**Disinfection mist robot: product brief**

**Who needs it and why**
- Cleaning contractors who run fleets in hospitals, stations and prayer halls. Hand fogging is slow and exposes staff.
- A self-driving indoor robot that spreads disinfectant as a dry mist along a mapped route.

**Mist**
- Output 2 L/h, droplets no larger than 15 microns, released above 900 mm.
- Payload 24 kg of water-based disinfectant (hypochlorous acid or dilute peroxide, density up to 1.01); 10 h of full output per fill.
- Filling point no higher than 1 m; level readable with the power off.
- Topping up at 2 L/min past full must wet neither wiring nor mist chamber.

**Driving**
- 1 m/s on level floors, dry or damp; ramps of 5 degrees; sills of 10 mm.
- Stops short of people and stairs. Emergency stop to ISO 13850 that survives one fault.

**Size and mass**
- No more than 660 mm wide, 660 mm long and 1,450 mm high.
- No more than 65 kg dry.

**Power**
- 6 h per charge at a mean 200 W, from a 25.6 V pack.
- Mates with our charging dock: two level contacts, centres 119 and 137 mm above the floor, 29.2 V, 8 A.

**Environment**
- Indoors, 5 to 40 °C. Its own mist settles on it and it is wiped down daily.

**Business**
- 200 a year. Works cost below €6,500, with tooling recovered in three years.
- We have machining, sheet-metal, plastics, electronics and assembly shops. Regional suppliers offer castings, forgings, mouldings, extrusions, rubber, springs, gears, glass, textiles and coatings.

The designer's answer:

**What the brief loads onto the robot**

Full mass is 56 kg dry plus 24 kg, so 80 kg or 785 N. A 5 degree ramp pulls with 785 × sin 5° = 68 N. Someone will also lean on the top; I take 70 N at 1.2 m for strength.

**Decisions**

1. **Ultrasonic mist.** Boiling 2 L/h takes about 1,400 W, seven times the power budget. A fine pressure nozzle needs a high-pressure pump and clogs easily. A bought atomizer with eight 20 mm discs gives 2 L/h for 130 W.

2. **A small tray above the tank.** In the tank itself the discs would sit under up to about 380 mm of liquid. Instead a pump lifts liquid into a tray, where a standpipe spills the surplus back and holds about 30 mm over the discs. A 2 mm weep hole drains all but about 3 mm of the tray after a run. A fan blows filtered air through the chamber. Mist leaves by a stem and four tubes whose mouths lie about 1,000 mm up.

3. **An arch over the cabinet.** A central mast would stand where stem and filler must go. An arch carries head, ceiling camera and stop button, and leaves the cabinet open from front and back. The uprights are aluminium extrusions with a socket for a milled foot and two cable ducts. Braces tie them to the cabinet 481 mm up. The 70 N push acts 719 mm above these: 25 N m per upright over about 4,600 mm³ at the brace holes is about 5.5 MPa.

4. **A pump pipe that slides.** If the pump hung from the tank plate, it would have to rise about 410 mm to leave the tank. The mist tray's standoffs on the plate would then reach 1,165 mm and strike the head, whose chin is at 1,110 mm. So the pump stays on the tank floor and its pipe slides in a bush in the plate.

5. **Rockers, not springs.** On a rigid six-wheel base, a 10 mm sill under the front castors lifts the drive wheels about 5.6 mm. Springs would have to suit both 56 and 80 kg. Each side therefore has a rocker with the drive wheel 70 mm behind its pivot and the castor's swivel 130 mm ahead. Going forward the castor touches 106 mm ahead, so the tyre takes 106/176 = 60% of the rocker's load. With the centre of mass about 15 mm behind the axle, the tyres carry some 43% of the weight. Uphill, leaving out the load that traction adds to the tyres, that falls to about 36%, or 280 N; at a damp friction of 0.3 this grips 84 N against 68 N.

6. **Direct hub motors.** A geared motor beside each wheel would take the width that the rocker needs. The ramp plus 0.5 m/s² asks 108 N × 0.0825 m / 2 = 4.5 N m per wheel; the 165 mm hub motors are rated at 8 N m and peak at 15. At 1 m/s they turn at 116 rpm. Spring-applied brakes of 6 N m hold 145 N together. Each pivot carries about 280 N on two 12 × 12 mm bushes, or 1 MPa.

7. **Weight low, on two plates.** A 4 mm steel chassis plate carries running gear, battery and electronics. Four 20 mm pillars hold an 8 mm aluminium deck plate under cabinet and arch. The liquid stresses the deck plate by only about 6 MPa; its thickness serves the M6 threads. A welded frame would need jigs and straightening to give the same flat faces.

8. **Liquid kept away from wiring.** The tank is seamless HDPE, 24.5 L to the brim, with a fill mark at 24 L. The overflow leaves the neck at 715 mm, below the slot in the standpipe's top at 733.5 mm, and runs through the base to the floor. Its 12.5 mm bore passes 0.6 × 123 mm² × 0.59 m/s = 2.6 L/min with 18 mm of liquid above its centre. A drip pan has its own drain, a guard roofs the mist board, and the deck cover's seams are gutters. A clear tube behind the cabinet shows the level down to 7.5 L.

9. **Tooling that 200 a year can pay for.** Injection tools for the skirt and three base covers, up to 574 mm wide, would add heavily to the tooling bill. These covers are pressure-formed ABS; tank and hood are rotomoulded. Only pieces with bosses, sockets or close edges get injection moulds; crown cap and head shells are the widest of them.

10. **Seeing and stopping.** A lidar looks out through a slot above the skirt. Two depth cameras look up from a pod, and two range sensors see the floor up to 500 mm ahead. A switch edge runs round the front. The stop button's two contacts act separately: one drops the contactor, the other removes drive torque and closes the brakes.

**Energy and cables**

The 25.6 V, 50 Ah pack holds 1,280 Wh: 6.4 h at 200 W. Dock contacts sit 18 mm apart on an acetal block, behind blocking diodes. Head power and data climb inside the uprights. Motor leads need slack for the rockers, and mist leads hang in drip loops.

**How the pieces are made**

- Laser-cut and partly bent: chassis and deck plates, cheeks, panels, racks, brackets, axle caps.
- Milled: rockers, pivot forks, arch feet.
- Extruded and sawn: uprights and their covers.
- Turned: pins, knob, stem, nozzle cap, filler parts and tray bushes, in PVC or PP where they meet liquid.
- Pressure-formed: skirt, three base covers, drip pan.
- Rotomoulded: tank, hood.
- Injection moulded: head shells, crown cap, boots, side trims, mist tray, mist hood.
- Laser-cut sheet: acrylic windows, sponge gaskets, rubber pads.
- Bought: motors with brakes, castors, battery, sensors, computer, servo drive, atomizer, pump, fan, valve, hoses, fasteners.

**Assembly and service**

1. Fit rear castors to the chassis; offer up each rocker complete from below.
2. Fit lidar, battery strap, computer, boards and servo drive; slide in the battery from behind.
3. Add pillars, deck plate with feet and sensors, skirt and deck cover.
4. Bolt on cradle, uprights and braces.
5. Set in pan, tank, pump and tank plate; build and leak-test the mist unit.
6. Close controls, hood, lid and nozzle.
7. Fit bridge, crown, head, then front and rear covers.

The front cover frees cameras, floor sensors and speakers; the rear one frees battery and boards. The lidar comes out downward, with the skirt off. The control panel comes out with the mist board.

**Check against the brief**

- Output 2 L/h and droplet size: to be tested. The atomizer's rated 2 L/h leaves nothing for mist that settles in stem and tubes, so more discs may be needed.
- Release height: met, lowest lip about 997 mm.
- Payload: met as drawn, 24 L × 1.00 = 24 kg even at the density of water, where a mark at 23.8 L would leave it 0.2 kg short. The pads allow for tanks 5 mm lower, which hold 0.3 L less at the mark, so each tube must be marked at a weighed fill. Duration: met, (24 − 2) L / 2 L/h = 11 h, as tank and tray keep back about 2 L.
- Filling height: met, funnel rim at 875 mm. Level without power: met down to 7.5 L, missed below, since the sight tube leaves its elbow 382 − 257 = 125 mm above the tank's floor. Its port must move down beside the drain, to a height still to be settled.
- Topping up at 2 L/min: dry wiring is to be tested; the overflow passes 2.6 L/min by calculation. Dry mist chamber: missed, since an overfill seeps through the weep hole into its tray. The tray must rise 45 mm, to lift weep hole and pump pipe above a running overflow's 733 mm; the funnel rim then reaches 920 mm. The taller hood clears the filler neck only with its top at 894 + 295 = 1,189 mm, so the head must rise 90 mm, to 1,380 mm in all. A fully open tap could flood the tray even then, so the funnel's side must be hot-stamped "max. 2 L/min", which the model doesn't show yet. How the tray's two ports cross the gap to the tank plate is still to be worked out.
- 1 m/s: met by the motors on level floors, as 160 W / 8 N m = 20 rad/s gives 1.65 m/s.
- Ramp: met by calculation when dry, where it needs a friction of 68/280 = 0.24 before rolling resistance. Damp: to be tested, since the 84 N of grip must cover rolling resistance as well as the 68 N; if it slips, it needs grippier tyres.
- 10 mm sill: to be tested on dry floors; missed on damp ones, since it needs a friction of about 0.5. Question to the buyer: may these sills get 5 degree wedges?
- Stopping: short of stairs, to be tested; short of people, missed, since the lidar isn't safety-rated. On a dry level floor 145 N stops 80 kg in 0.28 m. On a damp one about 105 N takes 0.38 m, which leaves 0.12 m of the floor sensors' view to react in. Backward nothing sees the floor, so sensors must be added at the rear. From 1 m/s down a dry 5 degree ramp it would take 0.52 m, beyond the floor sensors' view, and a damp ramp leaves only about 37 N to slow the robot. The controller therefore holds it to 0.5 m/s down every ramp of its map, where even a damp one takes 80 kg × (0.5 m/s)² / (2 × 37 N) = 0.27 m.
- Emergency stop: two channels, to be tested.
- Size: met, 596 wide, 585 long, 1,290 high. Mass: met, 56 kg estimated.
- 6 h: met at 200 W with a new pack at room temperature, 6.4 h. The mean draw itself, and the run time at 5 °C, are to be tested. Once age or cold takes it below 94% of its capacity the pack falls short, so room for a larger one must be found.
- Environment: to be tested.
- Dock: met, bars at 119 and 137 mm, and 8 A through a 10 A fuse.
- Cost: not costed; works cost and the tooling's share over 600 robots must be worked out before release. Formed and rotomoulded covers, flat plates and bought drives serve it.

Three weak spots must be cured. The switch edge has 10 mm of overtravel, enough for about 0.19 m/s on a dry level floor but only √(2 × 37 N × 0.01 m / 80 kg) = 0.1 m/s down a damp ramp, and the uprights stand 5 mm wider than it, so lidar and cameras must slow the robot near people, to 0.05 m/s before any contact. Once the brakes grip, it then stops in 80 kg × (0.05 m/s)² / (2 × 37 N) = 3 mm; how far it rolls before they grip is to be tested. This takes a safety-rated lidar, its room above the skirt and its price still to be worked out. Empty and pushed at 1.2 m, it starts to rock sideways at about 71 N. Wheels, rockers, castors, pillars, skirt, covers and switch edge must move out 30 mm a side, past the uprights, on wider plates: at about 652 mm wide over the side trims it holds 549 N × (155 + 30) mm / 1.2 m = 85 N. How covers and boots then meet the uprights is still to be worked out. It nods forward from about 42 N, so the drive ramps its normal stops. The rocker pads end the nod at 4 degrees; lest a lean or an emergency stop tip it further, the front castors must move forward into the 75 mm of length left, how far is to be worked out.

The model that follows still lacks these, and each holds up release: wider base, front castors further forward, safety-rated lidar, raised mist tray, higher head, lower gauge port, rear floor sensors, the funnel's stamp, room for a larger pack.

design.py (build123d, millimetres) builds the pieces and their assembly, and ends with product, the parts list, where each made piece names the folder of its shop programs. Its other words: bodies: what moves as one, the first standing still; joins: how the copies of a body hold; joints: a tree, each at 0 in the pose drawn; stops: copies that meet at the end of a range; rolls: how it runs on the floor; cables: drawn only; order: each copy with the way it comes from, and how far; show: about six seconds of the product at work; along: threaded on before the wire is fixed; carries: the load of its use; yearly: how many are made in a year; spec: the ratings, loads, sizes and flows of such a product; drives: what moves each axis; tools: tool points with their payload. Part 1 of 5:

FILE: design.py
"""Self-driving disinfection robot: a two-wheel base on rockers, an arch with a face, and an ultrasonic mist cabinet."""

import functools
import math

from build123d import *


# Base covers
BASE_W, BASE_D = 574, 564
BASE_BOW, BASE_CORNER = 1000, 170
FORMED_WALL, FORMED_DRAFT = 3, 1
SKIRT_FLOOR, SKIRT_RIM, SKIRT_ROUND = 47, 104, 55
COVER_RIM, DECK, DECK_EDGE = 105, 246, 14
DECK_FALL = [(-166, DECK, 40), (-206, 220, 60), (-300, 207, 0)]  # y, z, radius; level under the whole cabinet
REAR_FALL = [(192, DECK, 40), (300, 207, 0)]  # level over the rear seam
SLOT_TOP, SLOT_BACK = 128, -116
BUMPER_H, BUMPER_DEEP, BUMPER_END = 12, 20, SLOT_BACK - 2
BUMPER_PROUD, BUMPER_AHEAD = 6, 16  # beyond the skirt at the sides and in front
NOTCH_W, NOTCH_TOP, NOTCH_ROUND = 184, 178, 6  # for the service panel
POD = Plane((0, -199, 249), x_dir=(1, 0, 0), z_dir=(0, 0, 1)).rotated((POD_SLOPE := 14, 0, 0))
POD_W, POD_BACK, POD_FRONT, POD_BOW, POD_DRAFT = 252, 36, 42, 260, 15
CAMERAS = [Location((side * 74, 1), side * 10) for side in (-1, 1)]  # on the pod's top
CAMERA_PORT, CAMERA_PANE = (74, 26), (84, 36)
CAMERA_LENSES, CAMERA_LENS_D = [(26 * k, 0) for k in (-1, 0, 1)], 16
TRIM_PROUD, TRIM_SCREW_Y = 11, 70
TRIM = Plane((BASE_W / 2 - SKIRT_ROUND, 0, SKIRT_FLOOR + SKIRT_ROUND), x_dir=(0, 1, 0), z_dir=(1, 0, -1))  # square to the skirt's round
TRIM_OUTLINE = [(54, 40, 5), (85, 14, 60), (165, -9, 120), (240, -57, 5), (222, -61, 6), (120, -23, 120)]
MOULDED_WALL, MOULDED_ROOT = 2.5, 1.3  # the wall, and the radius of its inside corners

# Arch
LEAN = 1
ARCH_HALF = 298  # at the skirt's rim
ARCH_D, UPRIGHT_D = 108, 106
UPRIGHT_W, UPRIGHT_ROUND, UPRIGHT_WALL = 40, 24, 2
LIP, LIP_ROUND, LIP_PLAY = 10.5, 8, 0.3
SHUT_OFF = 3  # the lean of the faces along which the moulds of crown cap, boots and head shells shut
UPRIGHT_BACK = LIP + LIP_PLAY
UPRIGHT_FOOT, COVER_FOOT, CROWN_FOOT = DECK + 1, -0.3, 1135
CROWN = (1283, 1100, 104)  # apex, bow, corner
CROWN_LIP = (1257, 1700, 90, SHUT_OFF)
OPENING_TOP, OPENING_CORNER = 1202, 62
TURRET_D, TURRET_SEAM, HEIGHT = 70, (1.2, 0.6), 1290  # the seam round its foot: wide, deep
PAUSE_X, PAUSE_Z, PAUSE_PAD = -170, 1274, 34
BOOT_FLARE, BOOT_WALL = 35, 2
HEAD_FACE, HEAD_BLEND, SHELL_WALL = 61, 14, 3
HEAD_OUTLINE = [(114, 1110), (164, 1260)]
WINDOW_OUTLINE, WINDOW_TOP, WINDOW_SINK = [(102, 1121), (133, 1240)], 1235, 1
EYE_X, EYE_Z, EYE_D = 56, 1173, 33
MOUTH_Z, MOUTH = 1166, (36, 8)
DISPLAY, ENGRAVED_W, ENGRAVED_D = (176, 80), 0.4, 0.3
POWER_AT = (-104, 1205)
BRACE_Z, BRACE_H, BRACE_EDGE, BRACE_D = 481, 16, 3, 40

# Cabinet
CRADLE_W, CRADLE_D, CRADLE_TOP = 366, 300, 597
CHEEK_GAP, CHEEK_T, CHEEK_FLANGE = 240, 1.5, 147
PANEL_W, PANEL_T = 290, 2
HOOD_W, HOOD_D, HOOD_TOP, HOOD_WALL = (341, 316), (297, 254), 847, 3.5  # at the foot, at the top
HOOD_CORNER, HOOD_EDGE, HOOD_MOUTH = 24, 7, (276, 224, 12)
LID, LID_T = (290, 238, 16), 4
CONTROL, CONTROL_Z, CONTROL_T = (168, 105, 7), 354, 2
KNOB_D, KNOB_Z, LAMP_Z = 44, 346, 384
STEM_D, STEM_SEAM, NOZZLE_TOP = 84, 904, 962
OUTLET_D, OUTLET_WALL, OUTLET_Z = 25, 2, 926  # the tubes' axes meet at this height
OUTLET_RISE, OUTLET_TURN, OUTLET_FROM, OUTLET_TO, OUTLET_MITRE, OUTLET_L = 21, 39, 32, 215, 60, 200


def tan(degrees):
    return math.tan(math.radians(degrees))


def cos(degrees):
    return math.cos(math.radians(degrees))


def four(x, y, about=(0, 0)):
    return [(about[0] + i * x, about[1] + j * y) for j in (-1, 1) for i in (-1, 1)]


def pair(x, y):
    return [(-x, y), (x, y)]


def arch_x(z):
    """The arch's outer face at this height."""
    return ARCH_HALF - (z - SKIRT_RIM) * tan(LEAN)


def along(z):
    """A height as a length along the leaning upright."""
    return (z - SKIRT_RIM) / cos(LEAN)


SIDES = [Rot(0, 0, 180), Rot(0, 0, 0)]  # the side toward -x is the other one turned round
UPRIGHT = Pos(ARCH_HALF, 0, SKIRT_RIM) * Rot(0, -LEAN, 0)

SUNK = {3: (3.4, 6.8), 4: (4.5, 9), 5: (5.5, 11.3), 6: (6.6, 13.5)}  # hole and countersink for ISO 10642
TAPPED = {4: (3.3, 12, 15), 5: (4.2, 13, 16), 6: (5, 16, 20)}  # blind threads: core, depth of thread, depth of core

# Running gear
WHEEL_D, WHEEL_W, TRACK = 165, 46, 440
AXLE_Z, AXLE_D, AXLE_FLAT, AXLE_SHOULDER, AXLE_END = WHEEL_D / 2, 16, 6.5, 49, 90  # shoulder and end: from the wheel's middle
BRAKE_D, BRAKE_FACE, BRAKE_L = 84, 26, 21
YOKE_BORE, YOKE_D, YOKE_W = 125, 132, 22  # back iron of the hub motor
WHEEL_WELL, BRAKE_WELL = (56, 172, 10), (48, 88, 8)
CASTOR_X, CASTOR_Y = 132, 200  # as far out as they can swivel under the skirt
FRONT_CASTORS, REAR_CASTORS = pair(CASTOR_X, -CASTOR_Y), pair(CASTOR_X, CASTOR_Y)
CASTORS = FRONT_CASTORS + REAR_CASTORS
CASTOR_D, CASTOR_TRAIL, CASTOR_PLATE, CASTOR_HOLES = 75, 24, (67, 77, 2.5), four(25.75, 30.75)
CASTOR_SWING = CASTOR_TRAIL + CASTOR_D / 2
CHASSIS_Z, CHASSIS_T = 100, 4
CHASSIS_TOP = CHASSIS_Z + CHASSIS_T
# On each side a rocker shares its load between drive wheel and front castor, so the tyres carry nearly half the weight at any fill and on any slope
ROCKER_W, ROCKER_H, ROCKER_HUB, ROCKER_NOSE = 38, 28, 24, (-126, -160)
ROCKER_X = TRACK / 2 - AXLE_SHOULDER - ROCKER_W / 2
PIVOT_Y, PIVOT_Z, PIVOT_D, BUSH = -70, 77, 12, (14, 12, 20, 1)  # bush: outside, length, flange, flange thickness
PIVOTS = pair(ROCKER_X, PIVOT_Y)
ROCK, ROCKER_PAD = (-4, 4.5), (32, 16, 6)  # the wheel down at the foot of a 5 degree ramp, and up on a 10 mm sill
PAD_GAP = CHASSIS_Z - ROCKER_PAD[2] - PIVOT_Z - ROCKER_H / 2
FORK, FORK_WEB, FORK_GAP = (66, 40, 36), 6, ROCKER_W + 2 * BUSH[3] + 0.4
FORK_SCREWS, FORK_DOWELS, DOWEL, DOWEL_SUNK = four(26.5, 14), pair(26.5, 0), (5, 10), 6.5
AXLE_CAP_T, AXLE_CAP_SCREWS, AXLE_NIP = 6, four(11, 16), 0.3
ARM_T, ARM_PLAY, ARM_SCREWS = 8, 5, four(11, 9, (0, sum(ROCKER_NOSE) / 2))
HEAVY_WASHER_D, HEAVY_WASHER_T = 17, 3
MOTOR_PORTS, GROMMET_HOLE = pair(146, 90), 20

# Base frame
PILLARS, PILLAR_D = four(190, 132), 20
DECK_PLATE, DECK_PLATE_T, DECK_EAR = (406, 290), 8, (562, 58)
DECK_PLATE_TOP = DECK - FORMED_WALL
DECK_PLATE_Z = DECK_PLATE_TOP - DECK_PLATE_T
SKIRT_SCREWS, TRIM_SCREWS = four(218, 123), pair(TRIM_SCREW_Y, 0)
FOOT_PORT_X, FOOT_PORT = 268, (28, 96, 6)
DECK_PLUG, CRADLE_SCREWS = (-128, -129), four(162, 84)
DECK_HOLES, DECK_SEAL_CORD = CRADLE_SCREWS + [DECK_PLUG], 2.5
DECK_HOLE = HEAVY_WASHER_D + 1.6 * DECK_SEAL_CORD  # it squeezes an O-ring round a spacer or the connector by a fifth
DECK_LEAD_IN = (1.5, 20)  # deep, degrees: its mouth is wider than the free O-ring, as in ISO 3601-2
PAN_DRAIN_AT, PAN_DRAIN_D, PAN_DRAIN_WALL, PAN_DRAIN_FOOT = (104, -85), 16, 1.5, SKIRT_FLOOR - 4
PAN_DRAIN_SEAT, PAN_DRAIN_WAY = PAN_DRAIN_D + 0.25, PAN_DRAIN_D + 2
OVERFLOW_AT, OVERFLOW_D, OVERFLOW_RIM = (159, 57), 25, DECK + 40
OVERFLOW_SEAT, OVERFLOW_WAY = OVERFLOW_D + 0.25, OVERFLOW_D + 3
BRACKET_T = 2
SPONGE_T, SPONGE_FITTED = 6, 4
BATTERY, BATTERY_Y, BATTERY_PLUG, BATTERY_PLAY = (196, 280, 98), 70, (60, 84), 1  # it slides out backward, with the service panel swung aside on its leads
CHASSIS_WINDOW = (150, 200, 12)
STRAP_ENDS, STRAP_FLANGE, STRAP_FLANGE_END, STRAP_SCREWS = (-40, 204), 118, 120, four(110, 65, (0, 40))
SHELF = CHASSIS_TOP + BATTERY[2] + BATTERY_PLAY + BRACKET_T
BATTERY_STOP, BATTERY_STOP_SCREWS = (180, 22, 30), pair(60, 13)  # wide, foot, high
RACK_X, RACK_Y, RACK_Z, RACK, RACK_SCREWS = 185, 144, 160, (154, 18, 109), pair(38, 11)  # the racks stand under the deck cover's flange, and look toward the rear cover
LIDAR_Y, LIDAR_Z, LIDAR_W = -212, 80, 56
LIDAR_SCREWS, LIDAR_BRACKET_SCREWS = four(21, 21), four(49, 18)
BULKHEAD_Y, BULKHEAD_W, BULKHEAD_H, BULKHEAD_T, BULKHEAD_PORT = -115, 556, 108, 1.5, 76
BULKHEAD_SCREWS = pair(70, -105) + pair(250, -105)
CAMERA, CAMERA_SCREWS, CAMERA_BRACKET_SCREWS = (90, 25, 25), pair(22.5, 0), pair(85, -125)
CAMERA_SEAT = POD.offset(-FORMED_WALL - 0.5 - CAMERA[2])
FLOOR_SENSOR_X, FLOOR_SENSOR_DIP, FLOOR_BRACKET_W, FLOOR_BRACKET_SCREWS = 155, 17, 30, pair(8, -122)
FLOOR_SEAT = Plane((0, -150, 156), x_dir=(1, 0, 0), z_dir=(0, -1, -tan(FLOOR_SENSOR_DIP)))  # through the lidar slot they see the floor from 325 to 500 ahead
SENSOR_D, SENSOR_L = 18, 22
SPEAKERS, SPEAKER_SCREWS, ANTENNAS = pair(48, -148), four(21, 21), pair(228, 100)
DRIVE_SCREWS = four(70, 30)
CONTACTOR_AT, FUSES_AT, EAR_SCREWS, EAR_T = (132, 208), (-132, 208), [(0, -26), (0, 26)], 4.5
DIODE_AT, DIODE_SCREWS = (-128, 253), pair(15, 0)
SERVICE_Y, SERVICE_W, SERVICE_H = BASE_D / 2 - 12, 200, 82
SERVICE_SCREWS = pair(92, SERVICE_Y - 13)
COVER_SEAM, COVER_GAP, COVER_POSTS = CRADLE_D / 2 + 1, 1.5, pair(185, 228)
# At each seam the deck cover steps down and runs on under the next cover; the step is a gutter, and a sponge strip its far bank
FLANGE_DROP, FLANGE_ENDS, FLANGE_ROUNDS, SEAL_W = FORMED_WALL + SPONGE_FITTED + 0.3, (-170, 179), (4.5, 2.5), 16
SEAL_YS = (FLANGE_ENDS[0] + SEAL_W / 2, FLANGE_ENDS[1] - SEAL_W / 2)
FRONT_SEAM_Z, FRONT_SEAM_X = 142, 150  # a screw low on each side, and one each side of the pod that holds the top on its strip
REAR_SEAM_XS, SEAM_HOLE, SEAM_WASHER = (-225, -75, 75, 225), 6, (5.3, 10, 1)
SPOT_FACE_D, SPOT_FACE_DEEP, SPOT_FACE_ROUND = 11, 0.3, 3
RAIL_W, RAIL_T, RAIL_END, RAIL_SCREWS = 12, BUMPER_H - CHASSIS_T, BUMPER_END - 14, 6
BUMPER_SILL, GUTTER_NOTCH = CHASSIS_Z - 0.5, (36, 20, 4)
APRON = Plane((0, *REAR_FALL[0][:2]), x_dir=(1, 0, 0), z_dir=(0, REAR_FALL[0][1] - REAR_FALL[1][1], REAR_FALL[1][0] - REAR_FALL[0][0]))
COVER_POST_TOP = Plane(APRON.offset(-FORMED_WALL).intersect(Axis((0, COVER_POSTS[0][1], 0), (0, 0, 1))), x_dir=(1, 0, 0), z_dir=APRON.z_dir)
COVER_SCREWS, COVER_HOLE = pair(COVER_POSTS[1][0], 0), 5.5
SOCKETS_Z, SONAR_X, ISOLATOR_X, RELEASE_X, CHARGER_X = 162, 70, -30, 0, 30
DOCK_Z, DOCK_BLOCK, DOCK_BAR, DOCK_PITCH = 128, (126, 36, 14), (100, 12, 3), 18
DOCK_SCREWS, DOCK_BAR_SCREWS = pair(57, 0), pair(40, 0)

# Circuit boards: size and the places of their sockets
BOARD_T, BOARD_CORNER, BOARD_HOLE, BOARD_EDGE = 1.6, 3, 3.2, 5
RACK_STANDOFF, BAY_STANDOFF = 8, 14
COMPUTER_AT, COMPUTER_STUDS, COMPUTER_FOOT = (0, 135), pair(72, 30), 1.6
RACK_BOARD, RACK_BOARD_X = (100, 70), 38  # power board and motion board stand on end, side by side
POWER_PORTS = {
    "in": (-30, 28), "link": (-18, 28), "coil": (-8, 28), "stop": (4.5, 28), "head": (17.5, 28), "computer": (-20, -28), "charger": (0, -28), "logic": (25, -28),
    "release": (30, 28), "guard": (-42.5, -16), "torque": (42, 20), "brakes": (41, 12),
}
MOTION_PORTS = {
    "drive": (-24, 28), "sonar 1": (-10, 28), "sonar 2": (4, 28), "logic": (25, 28), "head": (37, 12), "mist": (40, -12),
    "floor 1": (-30, -28), "floor 2": (-13, -28), "computer": (3, -28), "bumper": (22, -28), "guard": (-42, 18),
}
MIST_BOARD, MIST_BOARD_Z = (110, 70), 342
MIST_PORTS = {"in": (38, 12), "atomizer": (40, -10), "bus": (34, 28), "fan": (18, 28), "pump": (4, 28), "level": (-34, 28), "lamp": (-14, 28), "knob": (0, -28)}
EYE_BOARD, EYE_BOARD_Y, EYE_BOARD_HOLES = (150, 48), 49, four(30, 18)
EYE_PORTS = {"in": (0, 14), "power": (-14, -17), "pause": (14, -17)}

# Inside the arch and the head
SOCKET, SOCKET_D, FOOT_PLAY, FOOT_H = (14, 38), 54, 0.5, 100
FOOT_W, FOOT_D = SOCKET[1] - SOCKET[0] - FOOT_PLAY, SOCKET_D - FOOT_PLAY
FOOT_X = arch_x(DECK_PLATE_TOP) - SOCKET[0] / cos(LEAN) - FOOT_W / 2
SOLE_SCREWS, SOLE_HOLE = four(5.5, 17), 6.4
FOOT_SCREWS = four(18, 22, (0, along(300)))
BRIDGE_AT, BRIDGE_HOLES, NUT_PLATE_T = along(1100), four(14, 18), 6
BRIDGE_SCREWS = [(y, BRIDGE_AT + z) for y, z in BRIDGE_HOLES]
KEEPER, KEEPER_SLOT, NUT_PLATE_TAB = (0, -18), 7.4, (20, 50)  # a screw keeps each nut plate in place, and the bridge sits on its head
KEEPER_SCREWS = [(KEEPER[0], BRIDGE_AT + KEEPER[1])]
BRACE_Y = 11
BRACE_SCREWS = pair(BRACE_Y, along(BRACE_Z) + UPRIGHT_W * tan(LEAN))
BRIDGE_TOP, BRIDGE_END, BRIDGE_T, BRIDGE_D, BRIDGE_BEND = 1252, 1068, 4, 50, 81
CAP_SCREWS, FRAME_SCREWS, SKY_SCREWS = four(125, 14), four(70, 14), pair(12, 0)
SKY_PANE, SKY_PANE_T, BUTTON_D, PANE_T = 34, 1, 19, 2
HEAD_FRAME_HALF, HEAD_FRAME_W, HEAD_FRAME_ENDS = 48, 210, (1122, 1170)  # front and rear leg
FRONT_SHELL_SCREWS = pair(75, 1222) + pair(75, 1132)
EYE_BOARD_SCREWS = [(x, EYE_Z + z) for x, z in EYE_BOARD_HOLES]
REAR_SHELL_SCREWS = pair(95, 1232) + pair(95, 1179)
STOP_AT, SCREEN, SCREEN_Z = (122, 1212), (165, 100, 8), 1180

# Inside the cabinet
HOOD_WASTE, HOOD_WAIST = 12, 630
STUD_X, STUD_ZS, TIE_BOLTS = 135, (286, 421, 556), four(156, 98)
PANEL_Y = CRADLE_D / 2 - CHEEK_T
HATCH, HATCH_Y, HATCH_SCREWS = (136, 98, 6), PANEL_Y + PANEL_T, four(77, 45, (0, CONTROL_Z))  # the control panel comes off with the mist board
GUARD_T, GUARD_W, GUARD_APRON_W, GUARD_EAVES = 1, 286, 200, (-109, 400)  # the roof over the mist board: y, z of its edge
GUARD_STUDS = pair(STUD_X, STUD_ZS[1])
TANK, TANK_Y, TANK_CORNER, TANK_EDGE, TANK_WALL = (280, 240), 18, 35, 8, 4  # 24.5 L to the brim, for a fill of 24
PAN, PAN_Y, PAN_WALL, PAN_H = (288, 258, 39), 13, 2, 24
PAD_T = 5  # nominal: the pads are picked from sheet of 1 to 10 to suit each tank's moulded height
TANK_Z, TANK_MOUTH, TANK_GASKET_W = DECK + PAN_WALL + PAD_T, (224, 184, 20), 20
TANK_SCREWS, RIVET_NUT_D, RIVET_NUT_HEAD = four(115, 95) + four(26, 104) + pair(124, 0), 7, 10
TANK_PLATE_Z, TANK_PLATE_T = 672, 12
TANK_PLATE = [(164, -112, 6), (164, -84, 6), (141, -76, 6), (141, 76, 6), (164, 84, 6), (164, 112, 6), (120, 140, 12)]  # but for its ears it lies over the drip pan
TIE_SPACER_L = TANK_PLATE_Z - CRADLE_TOP
TANK_H, WET_DECK = TANK_PLATE_Z - SPONGE_FITTED - TANK_Z, TANK_PLATE_Z + TANK_PLATE_T
DRAIN_Z, TANK_PORT, DRAIN_THREAD = 292, 27.5, 20.955  # G1/2
DRAIN_Y, FITTING_L, BACK_NUT, PICK_UP_GAP = TANK_Y + TANK[1] / 2, 18, (36, 10), 3
VALVE_Y, TAIL_AT = DRAIN_Y + 4, 52
HOSE_BORE, HOSE_D, HOSE_BEND, HOSE_FROM = 12, 16, 50, 14
HOSE_X, HOSE_Y, HOSE_TOP, HOSE_CLIP_ZS, CLIP_LUG = 108, 160, 760, (470, 582), 16  # the stowed hose and the sight tube end above the overflow
GAUGE_Z, GAUGE_SOCKET, FULL_Z, FULL_MARK = 360, (8, 22), 658, 1  # the sight tube's ring marks 24 L
HOSE_CLIPS = [(x, z) for x in (HOSE_X, 0) for z in HOSE_CLIP_ZS]
HOSE_CLIP_SCREWS = [(x - CLIP_LUG, z) for x, z in HOSE_CLIPS]
MIST_X, MIST_ROOM, MIST_FLANGE, MIST_DRAFT = -40, (181, 101, 18), (210, 130, 24), 1
MIST_SCREWS = [(x, y) for y in (-57.5, 57.5) for x in (-75, 0, 75)]
MIST_TRAY_H, MIST_HOOD_H, GASKET_T, GASKET_FITTED = 70, 40, 3, 2
LID_Z = HOOD_TOP + GASKET_FITTED
LID_TOP = LID_Z + LID_T
MIST_HOOD_Z = WET_DECK + MIST_TRAY_H + MOULDED_WALL + GASKET_FITTED
TRAY_FLOOR, STEM_FOOT = WET_DECK + MOULDED_WALL, MIST_HOOD_Z + MIST_HOOD_H
ATOMIZER, ATOMIZER_X, ATOMIZER_SCREWS, LIQUID_OVER_DISCS = (112, 62, 22), -16, [(0, -38), (0, 38)], 28
ATOMIZER_EAR_Z, ATOMIZER_EAR_T = 8.5, 2
STANDPIPE_AT, INLET_AT, PORT_THREAD, PORT_FLANGE = (-102, -22), (-102, 22), 16, 26
PORT_SLOT, WASHER_T, WASHER_FITTED = (2.5, 3), 1.5, 1.25
WEEP_D, WEEP_Z = 2, 2.5  # in the standpipe: it passes a tenth of the pump's flow, and empties the tray into the tank after a run
PUMP_Z, PUMP_SOCKET = TANK_Z + TANK_WALL, 42
RISER_D, RISER_WALL, RISER_FOOT, RISER_TOP = 10, 1.5, PUMP_Z + PUMP_SOCKET, 717  # it slides in the inlet bush, so the tank plate lifts off it under the arch
PUMP_GLAND_AT, LEVEL_AT, FILLER_AT = (-80, -66), (85, -45), (0, 88)
LEVEL_THREAD, FLOAT_D = 24, 19  # the floats pass the tapped hole
FILLER_D, FILLER_BORE, FILLER_SPIGOT = 44, 32, 40
SPILL_Z, SPILL_X, SPILL_ROOT = 715, 154, 20  # the overflow leaves the neck above the slosh, and below the standpipe's top
SPILL_BORE, SPILL_D, SPILL_BEND = 16, 20, 40
SPILL = Plane((*FILLER_AT, SPILL_Z), x_dir=(0, 0, 1), z_dir=(SPILL_X - FILLER_AT[0], OVERFLOW_AT[1] - FILLER_AT[1], 0)).offset(FILLER_BORE / 2)
NECK_THREAD, PLUG_THREAD = (39, 1.5, 17), (48, 2, 15)  # diameter, pitch, depth
THREAD_SPARE = 3  # beyond each stub's end, so that it seats on its shoulder
FUNNEL_D, FUNNEL_H, FUNNEL_SHOULDER, STRAINER_SEAT = 60, 22, 51, 4
PLUG_HEAD, PLUG_FLUTES = 16, (8, 32.5, 10, 12)  # flutes: count, pitch radius, diameter, length
LID_POSTS, LID_POST_D = four(130, 104), 10
FAN_TILT, FAN_W, FAN_T, FILTER_T, FOAM_T, FAN_SCREWS = 10, 60, 15, 6, 3, four(25, 25)
FAN_SEAT = Plane((-46, 0, MIST_HOOD_H + 9), x_dir=(1, 0, 0), z_dir=(0, 0, 1)).rotated((0, -FAN_TILT, 0))  # on the mist hood
GLAND_HOLE, GLAND_AT = 12.2, (-45, 20)  # x, z on the mist hood's front wall
BAFFLE_W, BAFFLE_T, BAFFLE_Z, BAFFLE_SCREWS = 80, 2, 28, four(33, 33)
SPIGOT_D, SPIGOT_L, STEM_BORE, STEM_HOLE = 76, 12, 66, 90
ORING_CORD, ORING_FITTED = 3, 2.65
KNOB_H, KNOB_SCREW_Z, KNOB_TURN, TICKS = 20, 10.5, 150, (27, 34, 7)  # ticks: from and to radius, count (off and six levels)

BELOW, ABOVE = (Align.CENTER, Align.CENTER, Align.MAX), (Align.CENTER, Align.CENTER, Align.MIN)
UP, DOWN, FRONT, BACK = (0, 0, 1), (0, 0, -1), (0, -1, 0), (0, 1, 0)


def rounded(corners):
    """A polygon from (x, y) and (x, y, corner radius)."""
    with BuildSketch() as shape:
        with BuildLine():
            Polyline(*[c[:2] for c in corners], close=True)
        make_face()
        for x, y, *radius in corners:
            if any(radius):
                fillet(shape.vertices().sort_by_distance((x, y, 0))[0], radius[0])
    return shape.sketch


def symmetric(half):
    return half + [(-x, *rest) for x, *rest in half[::-1]]


def inset(shape, by):
    with BuildSketch() as smaller:
        add(shape)
        if by:
            offset(amount=-by)
    return smaller.sketch


def prism(plane, shape, length, draft=0, both=False):
    with BuildPart() as body:
        with BuildSketch(plane):
            add(shape)
        extrude(amount=length, taper=draft, both=both)
    return body.part


def facing(y):
    """The upright plane at y, seen from the front: x across, z up."""
    return Plane.XZ.offset(-y)


def drill(plane, points, d, depth, sink=0):
    """Holes down from the plane in the part being built, countersunk to the diameter sink."""
    with Locations(*[plane.location * Pos(*p) for p in points]):
        Cylinder(d / 2, depth, align=BELOW, mode=Mode.SUBTRACT)
        if sink:
            Cone(d / 2, sink / 2, (sink - d) / 2, align=BELOW, mode=Mode.SUBTRACT)


def countersink(plane, points, d, depth):
    drill(plane, points, SUNK[d][0], depth, sink=SUNK[d][1])


def blind_thread(plane, points, d, sizes=None):
    core, thread, deep = sizes or TAPPED[d]
    drill(plane, points, d, thread)
    drill(plane, points, core, deep)


def bosses(plane, points, d, height):
    """Drafted bosses that end on the plane and grow wider behind it."""
    with Locations(*[plane.location * Pos(*p) for p in points]):
        Cone(d / 2 + height * tan(1), d / 2, height, align=BELOW)


def turned(profile):
    """A body of revolution about z from (radius, z) corners."""
    with BuildPart() as body:
        with BuildSketch(Plane.XZ):
            add(rounded(profile))
        revolve(axis=Axis.Z)
    return body.part


def folded(plane, path, thickness, width, radius=None):
    """Sheet of this width, bent along a path that runs in its middle."""
    with BuildPart() as sheet:
        with BuildSketch(plane):
            with BuildLine():
                FilletPolyline(*path, radius=(radius or thickness) + thickness / 2)
            trace(line_width=thickness)
        extrude(amount=width / 2, both=True)
    return sheet.part


def plate(outline, thickness, *holes):
    """A flat piece with through holes, given as (points, diameter)."""
    with BuildPart() as flat:
        with BuildSketch():
            add(outline)
            for points, d in holes:
                with Locations(*points):
                    Circle(d / 2, mode=Mode.SUBTRACT)
        extrude(amount=thickness)
    return flat.part


def oblong(width, depth, radius, at=(0, 0)):
    with BuildSketch() as shape:
        with Locations(at):
            RectangleRounded(width, depth, radius)
    return shape.sketch


def hexagon(across, start, end):
    with BuildPart() as bar:
        with BuildSketch(level(start)):
            RegularPolygon(across / 2, 6, major_radius=False)
        extrude(amount=end - start)
    return bar.part


def ring(bore, outside, start, end):
    return turned([(bore / 2, start), (outside / 2, start), (outside / 2, end), (bore / 2, end)])


def level(z):
    return Plane.XY.offset(z)


def underside(z):
    """The level plane at z, looking down."""
    return Plane((0, 0, z), x_dir=(1, 0, 0), z_dir=DOWN)


def around(centres, pattern):
    return [(x + u, y + v) for x, y in centres for u, v in pattern]


def board_holes(size):
    return four(size[0] / 2 - BOARD_EDGE, size[1] / 2 - BOARD_EDGE)


# ---------------------------------------------------------------- base covers


@functools.cache
def base_plan():
    with BuildSketch() as plan:
        Rectangle(BASE_W, 2 * BASE_D)
        for side in (-1, 1):
            with Locations((0, side * (BASE_BOW - BASE_D / 2))):
                Circle(BASE_BOW, mode=Mode.INTERSECT)
        fillet(plan.vertices(), BASE_CORNER)
    return plan.sketch


@functools.cache
def skirt_body(wall=0, above=20):
    """The skirt as a solid, this far inside its outer face."""
    with BuildPart() as body:
        with BuildSketch(Plane((0, 0, SKIRT_RIM + above), x_dir=(1, 0, 0), z_dir=DOWN)):
            add(inset(base_plan(), wall - above * tan(FORMED_DRAFT)))
        extrude(amount=SKIRT_RIM + above - SKIRT_FLOOR - wall, taper=FORMED_DRAFT)
        fillet(body.edges().group_by(Axis.Z)[0], SKIRT_ROUND - wall)
    return body.part


def wheel_wells():
    with BuildSketch() as wells:
        with GridLocations(TRACK, 0, 2, 1):
            RectangleRounded(*WHEEL_WELL)
        with GridLocations(TRACK - WHEEL_WELL[0], 0, 2, 1):
            RectangleRounded(*BRAKE_WELL)
    return wells.sketch


def skirt_openings():
    with BuildSketch() as openings:
        with Locations(*REAR_CASTORS):
            Circle(CASTOR_SWING + 3)
        with Locations(*around(FRONT_CASTORS, [(0, -2)])):  # the rockers carry these forward as they rise
            Circle(CASTOR_SWING + 5)
        add(inset(base_plan(), 11), mode=Mode.INTERSECT)
        fillet(openings.vertices(Select.LAST), 8)
        add(wheel_wells())
    return openings.sketch


def make_skirt():
    with BuildPart() as skirt:
        add(skirt_body())
        add(skirt_body(FORMED_WALL), mode=Mode.SUBTRACT)
        split(bisect_by=Plane.XY.offset(SKIRT_RIM), keep=Keep.BOTTOM)
        with Locations((0, BUMPER_END, BUMPER_SILL)):  # the switch edge's room
            Box(2 * BASE_W, BASE_D, BUMPER_H, align=(Align.CENTER, Align.MAX, Align.MIN), mode=Mode.SUBTRACT)
        add(prism(Plane.XY, skirt_openings(), SKIRT_RIM), mode=Mode.SUBTRACT)
        drill(Plane.XY.offset(SKIRT_FLOOR + FORMED_WALL), SKIRT_SCREWS, 4.5, FORMED_WALL)
        for at, d in ((PAN_DRAIN_AT, PAN_DRAIN_WAY), (OVERFLOW_AT, OVERFLOW_WAY)):
            drill(Plane.XY.offset(SKIRT_FLOOR + FORMED_WALL), [at], d, FORMED_WALL)
        for turn in SIDES:
            drill(Plane(turn * TRIM.offset(SKIRT_ROUND + 1).location), TRIM_SCREWS, 3.5, 6)
    return skirt.part


def trim_skirt(wall):
    """The skirt's solid as the trim sees it: z square to the skirt's round."""
    return TRIM.to_local_coords(skirt_body(wall, 150))


def trim_body(wall=0):
    """The trim's blister, as if it ran on into the skirt."""
    with BuildPart() as body:
        add(prism(Plane.XY.offset(-20), inset(rounded(symmetric(TRIM_OUTLINE)), wall - 1), 100, draft=1))
        add(trim_skirt(wall - TRIM_PROUD), mode=Mode.INTERSECT)
        fillet([e for e in body.edges() if e.bounding_box().min.Z > -19], 3.5 - wall)
    return body.part


def make_side_trim():
    seat = Plane((0, 0, SKIRT_ROUND), x_dir=(1, 0, 0), z_dir=DOWN)
    with BuildPart() as trim:
        add(trim_body())
        add(trim_body(MOULDED_WALL), mode=Mode.SUBTRACT)
        add(trim_skirt(-0.3), mode=Mode.SUBTRACT)
        bosses(seat, TRIM_SCREWS, 6.2, TRIM_PROUD - 1.5)
        drill(seat, TRIM_SCREWS, 2.3, TRIM_PROUD - MOULDED_WALL)
    return trim.part


def pod_outline():
    with BuildSketch() as outline:
        with Locations((0, POD_BACK)):
            Rectangle(POD_W, 200, align=(Align.CENTER, Align.MAX))
        with Locations((0, POD_BOW - POD_FRONT)):
            Circle(POD_BOW, mode=Mode.INTERSECT)
        fillet(outline.vertices().group_by(Axis.Y)[0], 36)
        fillet(outline.vertices().group_by(Axis.Y)[-1], 12)
    return outline.sketch


@functools.cache
def deck_hull(wall=0, below=20):
    """The three covers without the camera pod as a solid, this far inside their outer face."""
    with BuildPart() as hull:
        with BuildSketch(Plane.XY.offset(COVER_RIM - below)):
            add(inset(base_plan(), wall - below * tan(FORMED_DRAFT)))
        extrude(amount=200, taper=FORMED_DRAFT)
        with BuildSketch(Plane.YZ):
            add(inset(rounded(REAR_FALL + [(300, 0), (-300, 0)] + DECK_FALL[::-1]), wall))
        extrude(amount=BASE_W, both=True, mode=Mode.INTERSECT)
        fillet([e for e in hull.edges() if e.bounding_box().min.Z > NOTCH_TOP and not (e.geom_type == GeomType.LINE and abs(e.center().X) < 1)], DECK_EDGE - wall)
    return hull.part


@functools.cache
def deck_body(wall=0):
    """The forming that front and rear cover are cut from, with the camera pod."""
    sunk = 45
    with BuildPart() as body:
        add(deck_hull(wall))
        add(prism(POD.offset(-sunk), inset(pod_outline(), wall / cos(POD_DRAFT) - sunk * tan(POD_DRAFT)), sunk - wall, POD_DRAFT))
        fillet(body.edges(Select.NEW), 6 + wall)
        fillet(body.faces().filter_by(POD).sort_by_distance(POD.origin)[0].edges(), 7 - wall)
    return body.part


def between(solid, start, end):
    """What lies of a solid between two values of y."""
    with BuildPart() as part:
        add(solid)
        split(bisect_by=facing(start), keep=Keep.BOTTOM)
        split(bisect_by=facing(end))
    return part.part


@functools.cache
def stepped_body(wall=0):
    """The deck cover's forming: it steps down to a flange at both seams."""
    middle, sunk = between(deck_hull(wall), wall - COVER_SEAM, COVER_SEAM - wall), deck_hull(wall + FLANGE_DROP)
    with BuildPart() as body:
        add([middle, sunk])
        for hull, radius in ((deck_hull(wall), FLANGE_ROUNDS[0] - wall), (sunk, FLANGE_ROUNDS[1] + wall)):
            risers = body.faces().filter_by(Plane.XZ).edges()
            fillet([e for e in risers if e.center().Z > COVER_RIM and hull.shell().distance_to(e @ 0.5) < 0.01], radius)
    return body.part


@functools.cache
def seam_seats():
    """Where the covers' rivet nuts sit on the flanges: those of the front seam, and those of the rear one."""
    flange, front = deck_hull(FLANGE_DROP), []
    for i in (-1, 1):
        sideways = Axis((0, SEAL_YS[0], FRONT_SEAM_Z), (i, 0, 0))
        upward = Axis((i * FRONT_SEAM_X, SEAL_YS[0], 0), (0, 0, 1))
        for ray in (sideways, upward):
            at, normal = max(flange.find_intersection_points(ray), key=lambda hit: hit[0].dot(ray.direction))
            front.append(Plane(at, z_dir=normal))
    return front, [Plane((x, SEAL_YS[1], DECK - FLANGE_DROP)) for x in REAR_SEAM_XS]


def bend_seats():
    """The two seats beside the pod, where the deck begins to fall."""
    return seam_seats()[0][1::2]


def seam_holes(seats, d):
    for seat in seats:
        drill(seat.offset(FLANGE_DROP + 1), [(0, 0)], d, FLANGE_DROP + FORMED_WALL + 2)


def camera_ports():
    with BuildSketch() as ports:
        with Locations(*[Location((c.position.X, POD.from_local_coords(c.position).Y), c.orientation.Z) for c in CAMERAS]):
            SlotOverall(*CAMERA_PORT)
    return ports.sketch


def foot_ports():
    with BuildSketch() as ports:
        with GridLocations(2 * FOOT_PORT_X, 0, 2, 1):  # arch feet and head cables
            RectangleRounded(*FOOT_PORT)
    return ports.sketch


@functools.cache
def deck_shell(body):
    with BuildPart() as shell:
        add(body())
        add(body(FORMED_WALL), mode=Mode.SUBTRACT)
        split(bisect_by=Plane.XY.offset(COVER_RIM))
    return shell.part


def make_front_cover():
    with BuildPart() as cover:
        add(deck_shell(deck_body))
        split(bisect_by=facing(-COVER_SEAM - COVER_GAP))  # the seam lies at the cabinet's foot
        split(bisect_by=level(SLOT_TOP))  # lidar slot
        add(prism(Plane.XY.offset(DECK - 20), camera_ports(), 50), mode=Mode.SUBTRACT)
        seam_holes(seam_seats()[0], SEAM_HOLE)
    return cover.part


def make_rear_cover():
    """It comes off for battery, computer, boards, fuses, contactor and servo drive"""
    with BuildPart() as cover:
        add(deck_shell(deck_body))
        split(bisect_by=facing(COVER_SEAM + COVER_GAP), keep=Keep.BOTTOM)
        add(prism(facing(BASE_D / 2), oblong(NOTCH_W, 100, NOTCH_ROUND, (0, NOTCH_TOP - 50)), 20, both=True), mode=Mode.SUBTRACT)
        drill(COVER_POST_TOP.offset(FORMED_WALL + 1), COVER_SCREWS, COVER_HOLE, FORMED_WALL + 2)
        seam_holes(seam_seats()[1], SEAM_HOLE)
    return cover.part


def make_seam_seal(seam):
    """The strip as it is stuck on the front (0) or rear (1) flange, from rim to rim. The rivet nuts' heads set its squeeze"""
    with BuildPart() as seal:
        add(between(deck_hull(FLANGE_DROP - SPONGE_T), SEAL_YS[seam] - SEAL_W / 2, SEAL_YS[seam] + SEAL_W / 2))
        add(deck_hull(FLANGE_DROP), mode=Mode.SUBTRACT)
        split(bisect_by=level((SLOT_TOP, COVER_RIM)[seam]))
        seam_holes(seam_seats()[seam], RIVET_NUT_HEAD)
    return seal.part


def spot_face():
    """A flat for a rivet nut's head on the flange's bend"""
    with BuildPart() as cut:
        Cylinder(SPOT_FACE_D / 2 + SPOT_FACE_ROUND, SPOT_FACE_ROUND + 1, align=ABOVE)
        fillet(cut.edges().group_by(Axis.Z)[0], SPOT_FACE_ROUND)
    return cut.part


def make_deck_cover():
    with BuildPart() as cover:
        add(between(deck_shell(stepped_body), *FLANGE_ENDS))  # its flanges
        with Locations((0, SLOT_BACK, SLOT_TOP)):  # the lidar slot's ends
            Box(2 * BASE_W, BASE_D, 50, align=(Align.CENTER, Align.MAX, Align.MAX), mode=Mode.SUBTRACT)
        add(prism(Plane.XY.offset(DECK - 20), foot_ports(), 50), mode=Mode.SUBTRACT)
        drill(Plane.XY.offset(DECK), DECK_HOLES, DECK_HOLE, FORMED_WALL)  # for the cradle's steel spacers and the deck connector
        deep, slope = DECK_LEAD_IN
        with Locations(*[(x, y, DECK) for x, y in DECK_HOLES]):  # the O-rings' lead-ins
            Cone(DECK_HOLE / 2, DECK_HOLE / 2 + deep * tan(slope), deep, align=BELOW, mode=Mode.SUBTRACT)
        for at, d in ((PAN_DRAIN_AT, PAN_DRAIN_SEAT), (OVERFLOW_AT, OVERFLOW_SEAT)):
            drill(Plane.XY.offset(DECK), [at], d, FORMED_WALL)
        for seats in seam_seats():
            seam_holes(seats, RIVET_NUT_D)
        with Locations(*[seat.offset(-SPOT_FACE_DEEP) for seat in bend_seats()]):
            add(spot_face(), mode=Mode.SUBTRACT)
    return cover.part


def bumper_line(out=0):
    """The upright face that backs the switch edge, or the line this far outside it."""
    with BuildSketch() as line:
        with Locations((0, BUMPER_PROUD - BUMPER_AHEAD)):
            add(inset(base_plan(), BUMPER_DEEP - BUMPER_PROUD - out))
    return line.sketch


@functools.cache
def rail_screws():
    """Evenly spaced along the rail's middle."""
    middle = Wire(split(bumper_line(-RAIL_W / 2), facing(RAIL_END - RAIL_W), mode=Mode.PRIVATE).edges().filter_by(GeomType.CIRCLE))
    return [tuple(middle @ (k / (RAIL_SCREWS - 1)))[:2] for k in range(RAIL_SCREWS)]


def make_bumper():
    """Its foot stands against the chassis' edge and the rail on it, so that a hit squeezes it."""
    with BuildPart() as bumper:
        add(prism(level(CHASSIS_Z), bumper_line(BUMPER_DEEP), BUMPER_H))
        fillet(bumper.edges().filter_by(Axis.Z, reverse=True), 4)
        add(prism(level(CHASSIS_Z), bumper_line(), BUMPER_H), mode=Mode.SUBTRACT)
        split(bisect_by=facing(BUMPER_END))
    return bumper.part


def make_bumper_rail():
    with BuildSketch() as band:
        add(bumper_line())
        add(bumper_line(-RAIL_W), mode=Mode.SUBTRACT)
        split(bisect_by=facing(RAIL_END))
    return plate(band.sketch, RAIL_T, (rail_screws(), 4))


# ---------------------------------------------------------------- arch and head


BOOT_BACK = Plane((arch_x(DECK) - UPRIGHT_BACK, 0, DECK), x_dir=BACK, z_dir=(1, 0, tan(SHUT_OFF)))


def boot_body(wall=0):
    """The flare from the deck into an upright as a solid, this far inside its outer face."""
    land, neck, draft = BOOT_WALL, BOOT_WALL + 0.5, SHUT_OFF if wall else 1
    with BuildSketch() as waist:
        with Locations((arch_x(DECK + BOOT_FLARE) - UPRIGHT_W, 0)):
            RectangleRounded(100, UPRIGHT_D, UPRIGHT_ROUND, align=(Align.MIN, Align.CENTER))
    with BuildPart() as body:
        add(prism(Plane.XY.offset(DECK - 12), inset(waist.sketch, -neck - BOOT_FLARE - 0.8 - 12 * tan(draft)), 12 + land - wall, draft))
        add(prism(Plane.XY.offset(DECK - 6), inset(waist.sketch, wall - neck), 6 + land + BOOT_FLARE + 0.5 + wall))
        fillet(body.edges(Select.NEW), BOOT_FLARE + wall)
        split(bisect_by=BOOT_BACK.offset(-wall), keep=Keep.BOTTOM)
        if wall:  # the flare meets the back in a radius, and the back is open for the upright
            back_edges = body.faces().sort_by(Axis.X)[-1].edges()
            fillet([e for e in back_edges if e.center().Z > DECK - 1 and abs(e.center().Y) > 1], wall / 2)
            add(prism(level(DECK - 12), oblong(20, UPRIGHT_D + 2.6, 0.5, (arch_x(DECK) - UPRIGHT_BACK + 4, 0)), BOOT_FLARE + 16, draft=1))
    return body.part


def deck_shoulder():
    """The deck cover's side edge, on which a boot sits."""
    edge = BASE_W / 2 - (DECK - COVER_RIM) * tan(FORMED_DRAFT)
    with BuildPart() as shoulder:
        add(prism(Plane.XZ, rounded([(150, DECK), (edge + 0.2, DECK, DECK_EDGE), (edge + 1.2, DECK - 60), (150, DECK - 60)]), 150, both=True))
        with Locations((250, 0, DECK - 8)):
            Box(200, 300, 52, align=BELOW)
    return shoulder.part


def make_boot():
    with BuildPart() as boot:
        add(boot_body())
        add(boot_body(BOOT_WALL), mode=Mode.SUBTRACT)
        add(deck_shoulder(), mode=Mode.SUBTRACT)
    return boot.part


def upright_section():
    with BuildSketch() as section:
        add(rounded([(-UPRIGHT_BACK, -UPRIGHT_D / 2, 1), (-UPRIGHT_BACK, UPRIGHT_D / 2, 1), (-UPRIGHT_W, UPRIGHT_D / 2, UPRIGHT_ROUND), (-UPRIGHT_W, -UPRIGHT_D / 2, UPRIGHT_ROUND)]))
        with BuildSketch(mode=Mode.SUBTRACT) as cells:  # a socket between two cable ducts
            side, inner = UPRIGHT_D / 2 - UPRIGHT_WALL, UPRIGHT_ROUND - UPRIGHT_WALL
            add(rounded([(-SOCKET[0], -side, 1), (-SOCKET[0], side, 1), (-SOCKET[1], side, inner), (-SOCKET[1], -side, inner)]))
            with GridLocations(0, SOCKET_D + UPRIGHT_WALL, 1, 2):
                Rectangle(4 * UPRIGHT_W, UPRIGHT_WALL, mode=Mode.SUBTRACT)
        toe = LIP - UPRIGHT_WALL - LIP_PLAY
        for s in (-1, 1):  # rails for the cover
            add(rounded([(-UPRIGHT_BACK, s * 47), (2 - toe, s * 47, 0.5), (2 - toe, s * 51, 0.5), (-toe, s * 51, 0.5), (-toe, s * 49), (-UPRIGHT_BACK, s * 49)]))
    return section.sketch


# Depth from the arch's face, places, diameter; the 11 mm holes let the driver through to the brace screws
UPRIGHT_HOLES = [(UPRIGHT_BACK, FOOT_SCREWS, 6.6), (UPRIGHT_BACK, BRIDGE_SCREWS, 5.5), (UPRIGHT_BACK, KEEPER_SCREWS, 4.3), (UPRIGHT_BACK, BRACE_SCREWS, 11), (SOCKET[1], BRACE_SCREWS, 5.5)]


def make_upright():
    with BuildPart() as upright:
        with BuildSketch(Plane.XY.offset(along(UPRIGHT_FOOT))):
            add(upright_section())
        extrude(amount=along(CROWN_FOOT) - along(UPRIGHT_FOOT))
        for depth, points, d in UPRIGHT_HOLES:
            drill(Plane.YZ.offset(-depth), points, d, 4)
    return upright.part


def upright_cover_section():
    half, wall = ARCH_D / 2, UPRIGHT_WALL
    side = [(half, 0, LIP_ROUND), (half, LIP, 0.5), (half - 4.7, LIP, 0.5), (half - 4.7, LIP - wall, 0.5), (half - wall, LIP - wall), (half - wall, wall, LIP_ROUND - wall)]
    return rounded([(-u, y, *r) for y, u, *r in symmetric(side)])

def make_upright_cover():
    with BuildPart() as cover:
        with BuildSketch(Plane.XY.offset(COVER_FOOT)):
            add(upright_cover_section())
        extrude(amount=along(CROWN_FOOT) - COVER_FOOT)
    return cover.part


def arch_outline(side_in, apex, bow, corner, lean=LEAN):
    """Leaning sides under a bowed top."""
    with BuildSketch() as outline:
        add(rounded(symmetric([(arch_x(CROWN_FOOT) - side_in - (z - CROWN_FOOT) * tan(lean), z) for z in (1000, 1400)])))
        with BuildSketch(mode=Mode.INTERSECT):
            with Locations((0, apex - bow)):
                Circle(bow)
        fillet(outline.vertices().group_by(Axis.Y)[-1], corner)
    return outline.sketch


@functools.cache
def cap_body(wall=0):
    draft = tan(0.6)
    with BuildPart() as body:
        add(prism(Plane.XZ, inset(arch_outline(0, *CROWN), wall), ARCH_D, both=True))
        add(prism(Plane.YZ, rounded(symmetric([(ARCH_D / 2 + 0.5 - wall - (z - CROWN_FOOT) * draft, z) for z in (1100, 1300)])), BASE_W, both=True), mode=Mode.INTERSECT)
        fillet([e for e in body.edges() if abs(e.center().Y) > 40 and e.center().Z > 1101], LIP_ROUND - wall)
        for x, d, top in ((0, TURRET_D, HEIGHT), (PAUSE_X, PAUSE_PAD, PAUSE_Z)):  # seats of the ceiling camera's pane and the pause button
            with Locations((x, 0, top - wall)):
                Cone(d / 2 - wall + 5, d / 2 - wall, 20, align=BELOW)
            fillet(body.faces().filter_by(Plane.XY).sort_by_distance((x, 0, top))[0].edges() if wall else body.edges(Select.NEW), MOULDED_ROOT)
    return body.part


def under_cap():
    """All that lies below the crown cap's edge."""
    with BuildPart() as below:
        add(prism(Plane.XZ, arch_outline(LIP, *CROWN_LIP), 100, both=True))
        with Locations((0, 0, CROWN_FOOT + 0.2)):
            Box(700, 200, 140, align=BELOW)
    return below.part


def make_crown_cap():
    seat = Plane((0, 0, BRIDGE_TOP), x_dir=(1, 0, 0), z_dir=DOWN)
    foot, (wide, deep) = TURRET_D / 2 + 3.2, TURRET_SEAM
    with BuildPart() as seam:
        add(turned([(foot + 0.2, CROWN[0] - 2), (foot + wide - 0.2, CROWN[0] - 2), (foot + wide, CROWN[0] + 1), (foot, CROWN[0] + 1)]))
        add(prism(Plane.XZ, inset(arch_outline(0, *CROWN), deep), ARCH_D, both=True), mode=Mode.SUBTRACT)
    with BuildPart() as cap:
        add(cap_body())
        add(seam.part, mode=Mode.SUBTRACT)
        add(cap_body(MOULDED_WALL), mode=Mode.SUBTRACT)
        add(under_cap(), mode=Mode.SUBTRACT)
        fillet(cap.edges().group_by(Axis.Z)[-1], 2.5)
        bosses(seat, CAP_SCREWS, 8.4, 22.5)
        drill(seat, CAP_SCREWS, 5, 8.5)
        with Locations(*[(x, y, BRIDGE_TOP + 8.5) for x, y in CAP_SCREWS]):  # cored to the wall
            Cone(2.5, 2.3, 12.6, align=ABOVE, mode=Mode.SUBTRACT)
        drill(Plane.XY.offset(HEIGHT), [(0, 0)], SKY_PANE + 0.4, SKY_PANE_T)
        drill(Plane.XY.offset(HEIGHT), [(0, 0)], SKY_PANE - 10, MOULDED_WALL)
        drill(Plane.XY.offset(PAUSE_Z), [(PAUSE_X, 0)], BUTTON_D + 0.2, MOULDED_WALL)
    return cap.part


def face_outline(half, top, bow, upper, lower):
    """A shape that narrows toward the chin, under a bowed top."""
    with BuildSketch() as outline:
        add(rounded(symmetric(half)))
        with Locations((0, top - bow)):
            Circle(bow, mode=Mode.INTERSECT)
        fillet(outline.vertices().group_by(Axis.Y)[-1], upper)
        fillet(outline.vertices().group_by(Axis.Y)[0], lower)
    return outline.sketch


def window_outline():
    return face_outline(WINDOW_OUTLINE, WINDOW_TOP, CROWN_LIP[1], 6, 20)


@functools.cache
def shell_body(wall=0):
    """The front half of shoulders and head as a solid, this far inside its outer face."""
    (x0, z0), (x1, z1) = HEAD_OUTLINE
    temple = [(x0 - 1 + (z - z0) * (x1 - x0) / (z1 - z0), z, r) for z, r in ((OPENING_TOP, HEAD_BLEND), (CROWN_FOOT, 32))]  # just inside the head, into which the shoulder blends
    opening = rounded(symmetric([(arch_x(1000) - UPRIGHT_W, 1000), (arch_x(OPENING_TOP) - UPRIGHT_W, OPENING_TOP, OPENING_CORNER), *temple]))
    head = face_outline(HEAD_OUTLINE, CROWN_LIP[0] - 2.5, CROWN_LIP[1], 12, 28)
    depth = UPRIGHT_D / 2 - wall
    rim, draft = 0.75 * wall, SHUT_OFF if wall else 1  # the shoulder's wall tapers toward the seam
    with BuildPart() as chin:
        add(prism(Plane.XZ, inset(head, wall), HEAD_FACE - wall, draft=1))
        fillet(chin.edges().group_by(Axis.Y)[0], 7 - wall)
    with BuildPart() as body:
        with Locations((0, -depth / 2, 1200)):
            Box(640, depth, 200)
        add(prism(facing(-depth), inset(opening, -rim - depth * tan(draft)), -depth, draft), mode=Mode.SUBTRACT)
        fillet([e for e in body.edges().group_by(Axis.Y)[0] if abs(e.center().X) < 260 and 1101 < e.center().Z < 1299], UPRIGHT_ROUND - wall)
        add(chin.part)
    return body.part


def shell_outline():
    """The room of a head shell: under the cap's edge and above the uprights."""
    with BuildSketch() as outline:
        add(inset(arch_outline(LIP, *CROWN_LIP), -0.6))
        with Locations(*[(side * 280, CROWN_FOOT - 0.1) for side in (-1, 1)]):
            Rectangle(160, 200, align=(Align.CENTER, Align.MAX), mode=Mode.SUBTRACT)
    return outline.sketch


@functools.cache
def head_shell():
    with BuildPart() as shell:
        add(shell_body())
        add(shell_body(SHELL_WALL), mode=Mode.SUBTRACT)
        add(prism(Plane.XZ, shell_outline(), 70, draft=1), mode=Mode.INTERSECT)
    return shell.part


def face_lights(grow=0):
    with BuildSketch() as lights:
        with Locations((-EYE_X, EYE_Z), (EYE_X, EYE_Z)):
            Circle(EYE_D / 2 + grow)
        with Locations((0, MOUTH_Z)):
            SlotOverall(MOUTH[0] + 2 * grow, MOUTH[1] + 2 * grow)
    return lights.sketch


def make_front_shell():
    inside = HEAD_FACE - SHELL_WALL
    with BuildPart() as shell:
        add(head_shell())
        add(prism(facing(WINDOW_SINK - HEAD_FACE), inset(window_outline(), -0.4), 2), mode=Mode.SUBTRACT)
        add(prism(facing(-inside), face_lights(-1.5), SHELL_WALL), mode=Mode.SUBTRACT)
        drill(facing(-HEAD_FACE), [POWER_AT], BUTTON_D + 0.2, SHELL_WALL)
        for y, points, d, hole in ((HEAD_FRAME_HALF, FRONT_SHELL_SCREWS, 9, 5), (EYE_BOARD_Y, EYE_BOARD_SCREWS, 6, 2.3)):
            seat = Plane((0, -y, 0), x_dir=(-1, 0, 0), z_dir=BACK)
            bosses(seat, points, d, inside - y + 0.5)
            drill(seat, points, hole, inside - y)
    return shell.part


def make_rear_shell():
    """Drawn facing the front, and turned round in the robot"""
    inside = HEAD_FACE - SHELL_WALL
    with BuildPart() as shell:
        add(head_shell())
        bosses(Plane((0, -HEAD_FRAME_HALF, 0), x_dir=(-1, 0, 0), z_dir=BACK), REAR_SHELL_SCREWS, 9, inside - HEAD_FRAME_HALF + 0.5)
        drill(facing(-HEAD_FACE), REAR_SHELL_SCREWS, 4.5, 20)
        drill(facing(-HEAD_FACE), [(-STOP_AT[0], STOP_AT[1])], 16.2, SHELL_WALL)
        with BuildSketch(facing(-inside)):
            with Locations((0, SCREEN_Z)):
                RectangleRounded(SCREEN[0] - 8, SCREEN[1] - 8, 3)
        extrude(amount=SHELL_WALL, mode=Mode.SUBTRACT)
    return shell.part


def make_face_window():
    with BuildPart() as window:
        with BuildSketch():
            with Locations((0, -EYE_Z)):
                add(window_outline())
                add(face_lights(0.2), mode=Mode.SUBTRACT)
                with Locations(POWER_AT):
                    Circle(BUTTON_D / 2 + 0.2, mode=Mode.SUBTRACT)
        extrude(amount=PANE_T)
        with BuildSketch(level(PANE_T)):  # the seam round the display
            RectangleRounded(DISPLAY[0] + ENGRAVED_W, DISPLAY[1] + ENGRAVED_W, ENGRAVED_W / 2)
            Rectangle(DISPLAY[0] - ENGRAVED_W, DISPLAY[1] - ENGRAVED_W, mode=Mode.SUBTRACT)
        extrude(amount=-ENGRAVED_D, mode=Mode.SUBTRACT)
    return window.part


def make_eye_lens():
    with BuildPart() as lens:
        Cylinder(EYE_D / 2, PANE_T, align=ABOVE)
    return lens.part


def make_mouth_lens():
    with BuildPart() as lens:
        with BuildSketch():
            SlotOverall(*MOUTH)
        extrude(amount=PANE_T)
    return lens.part
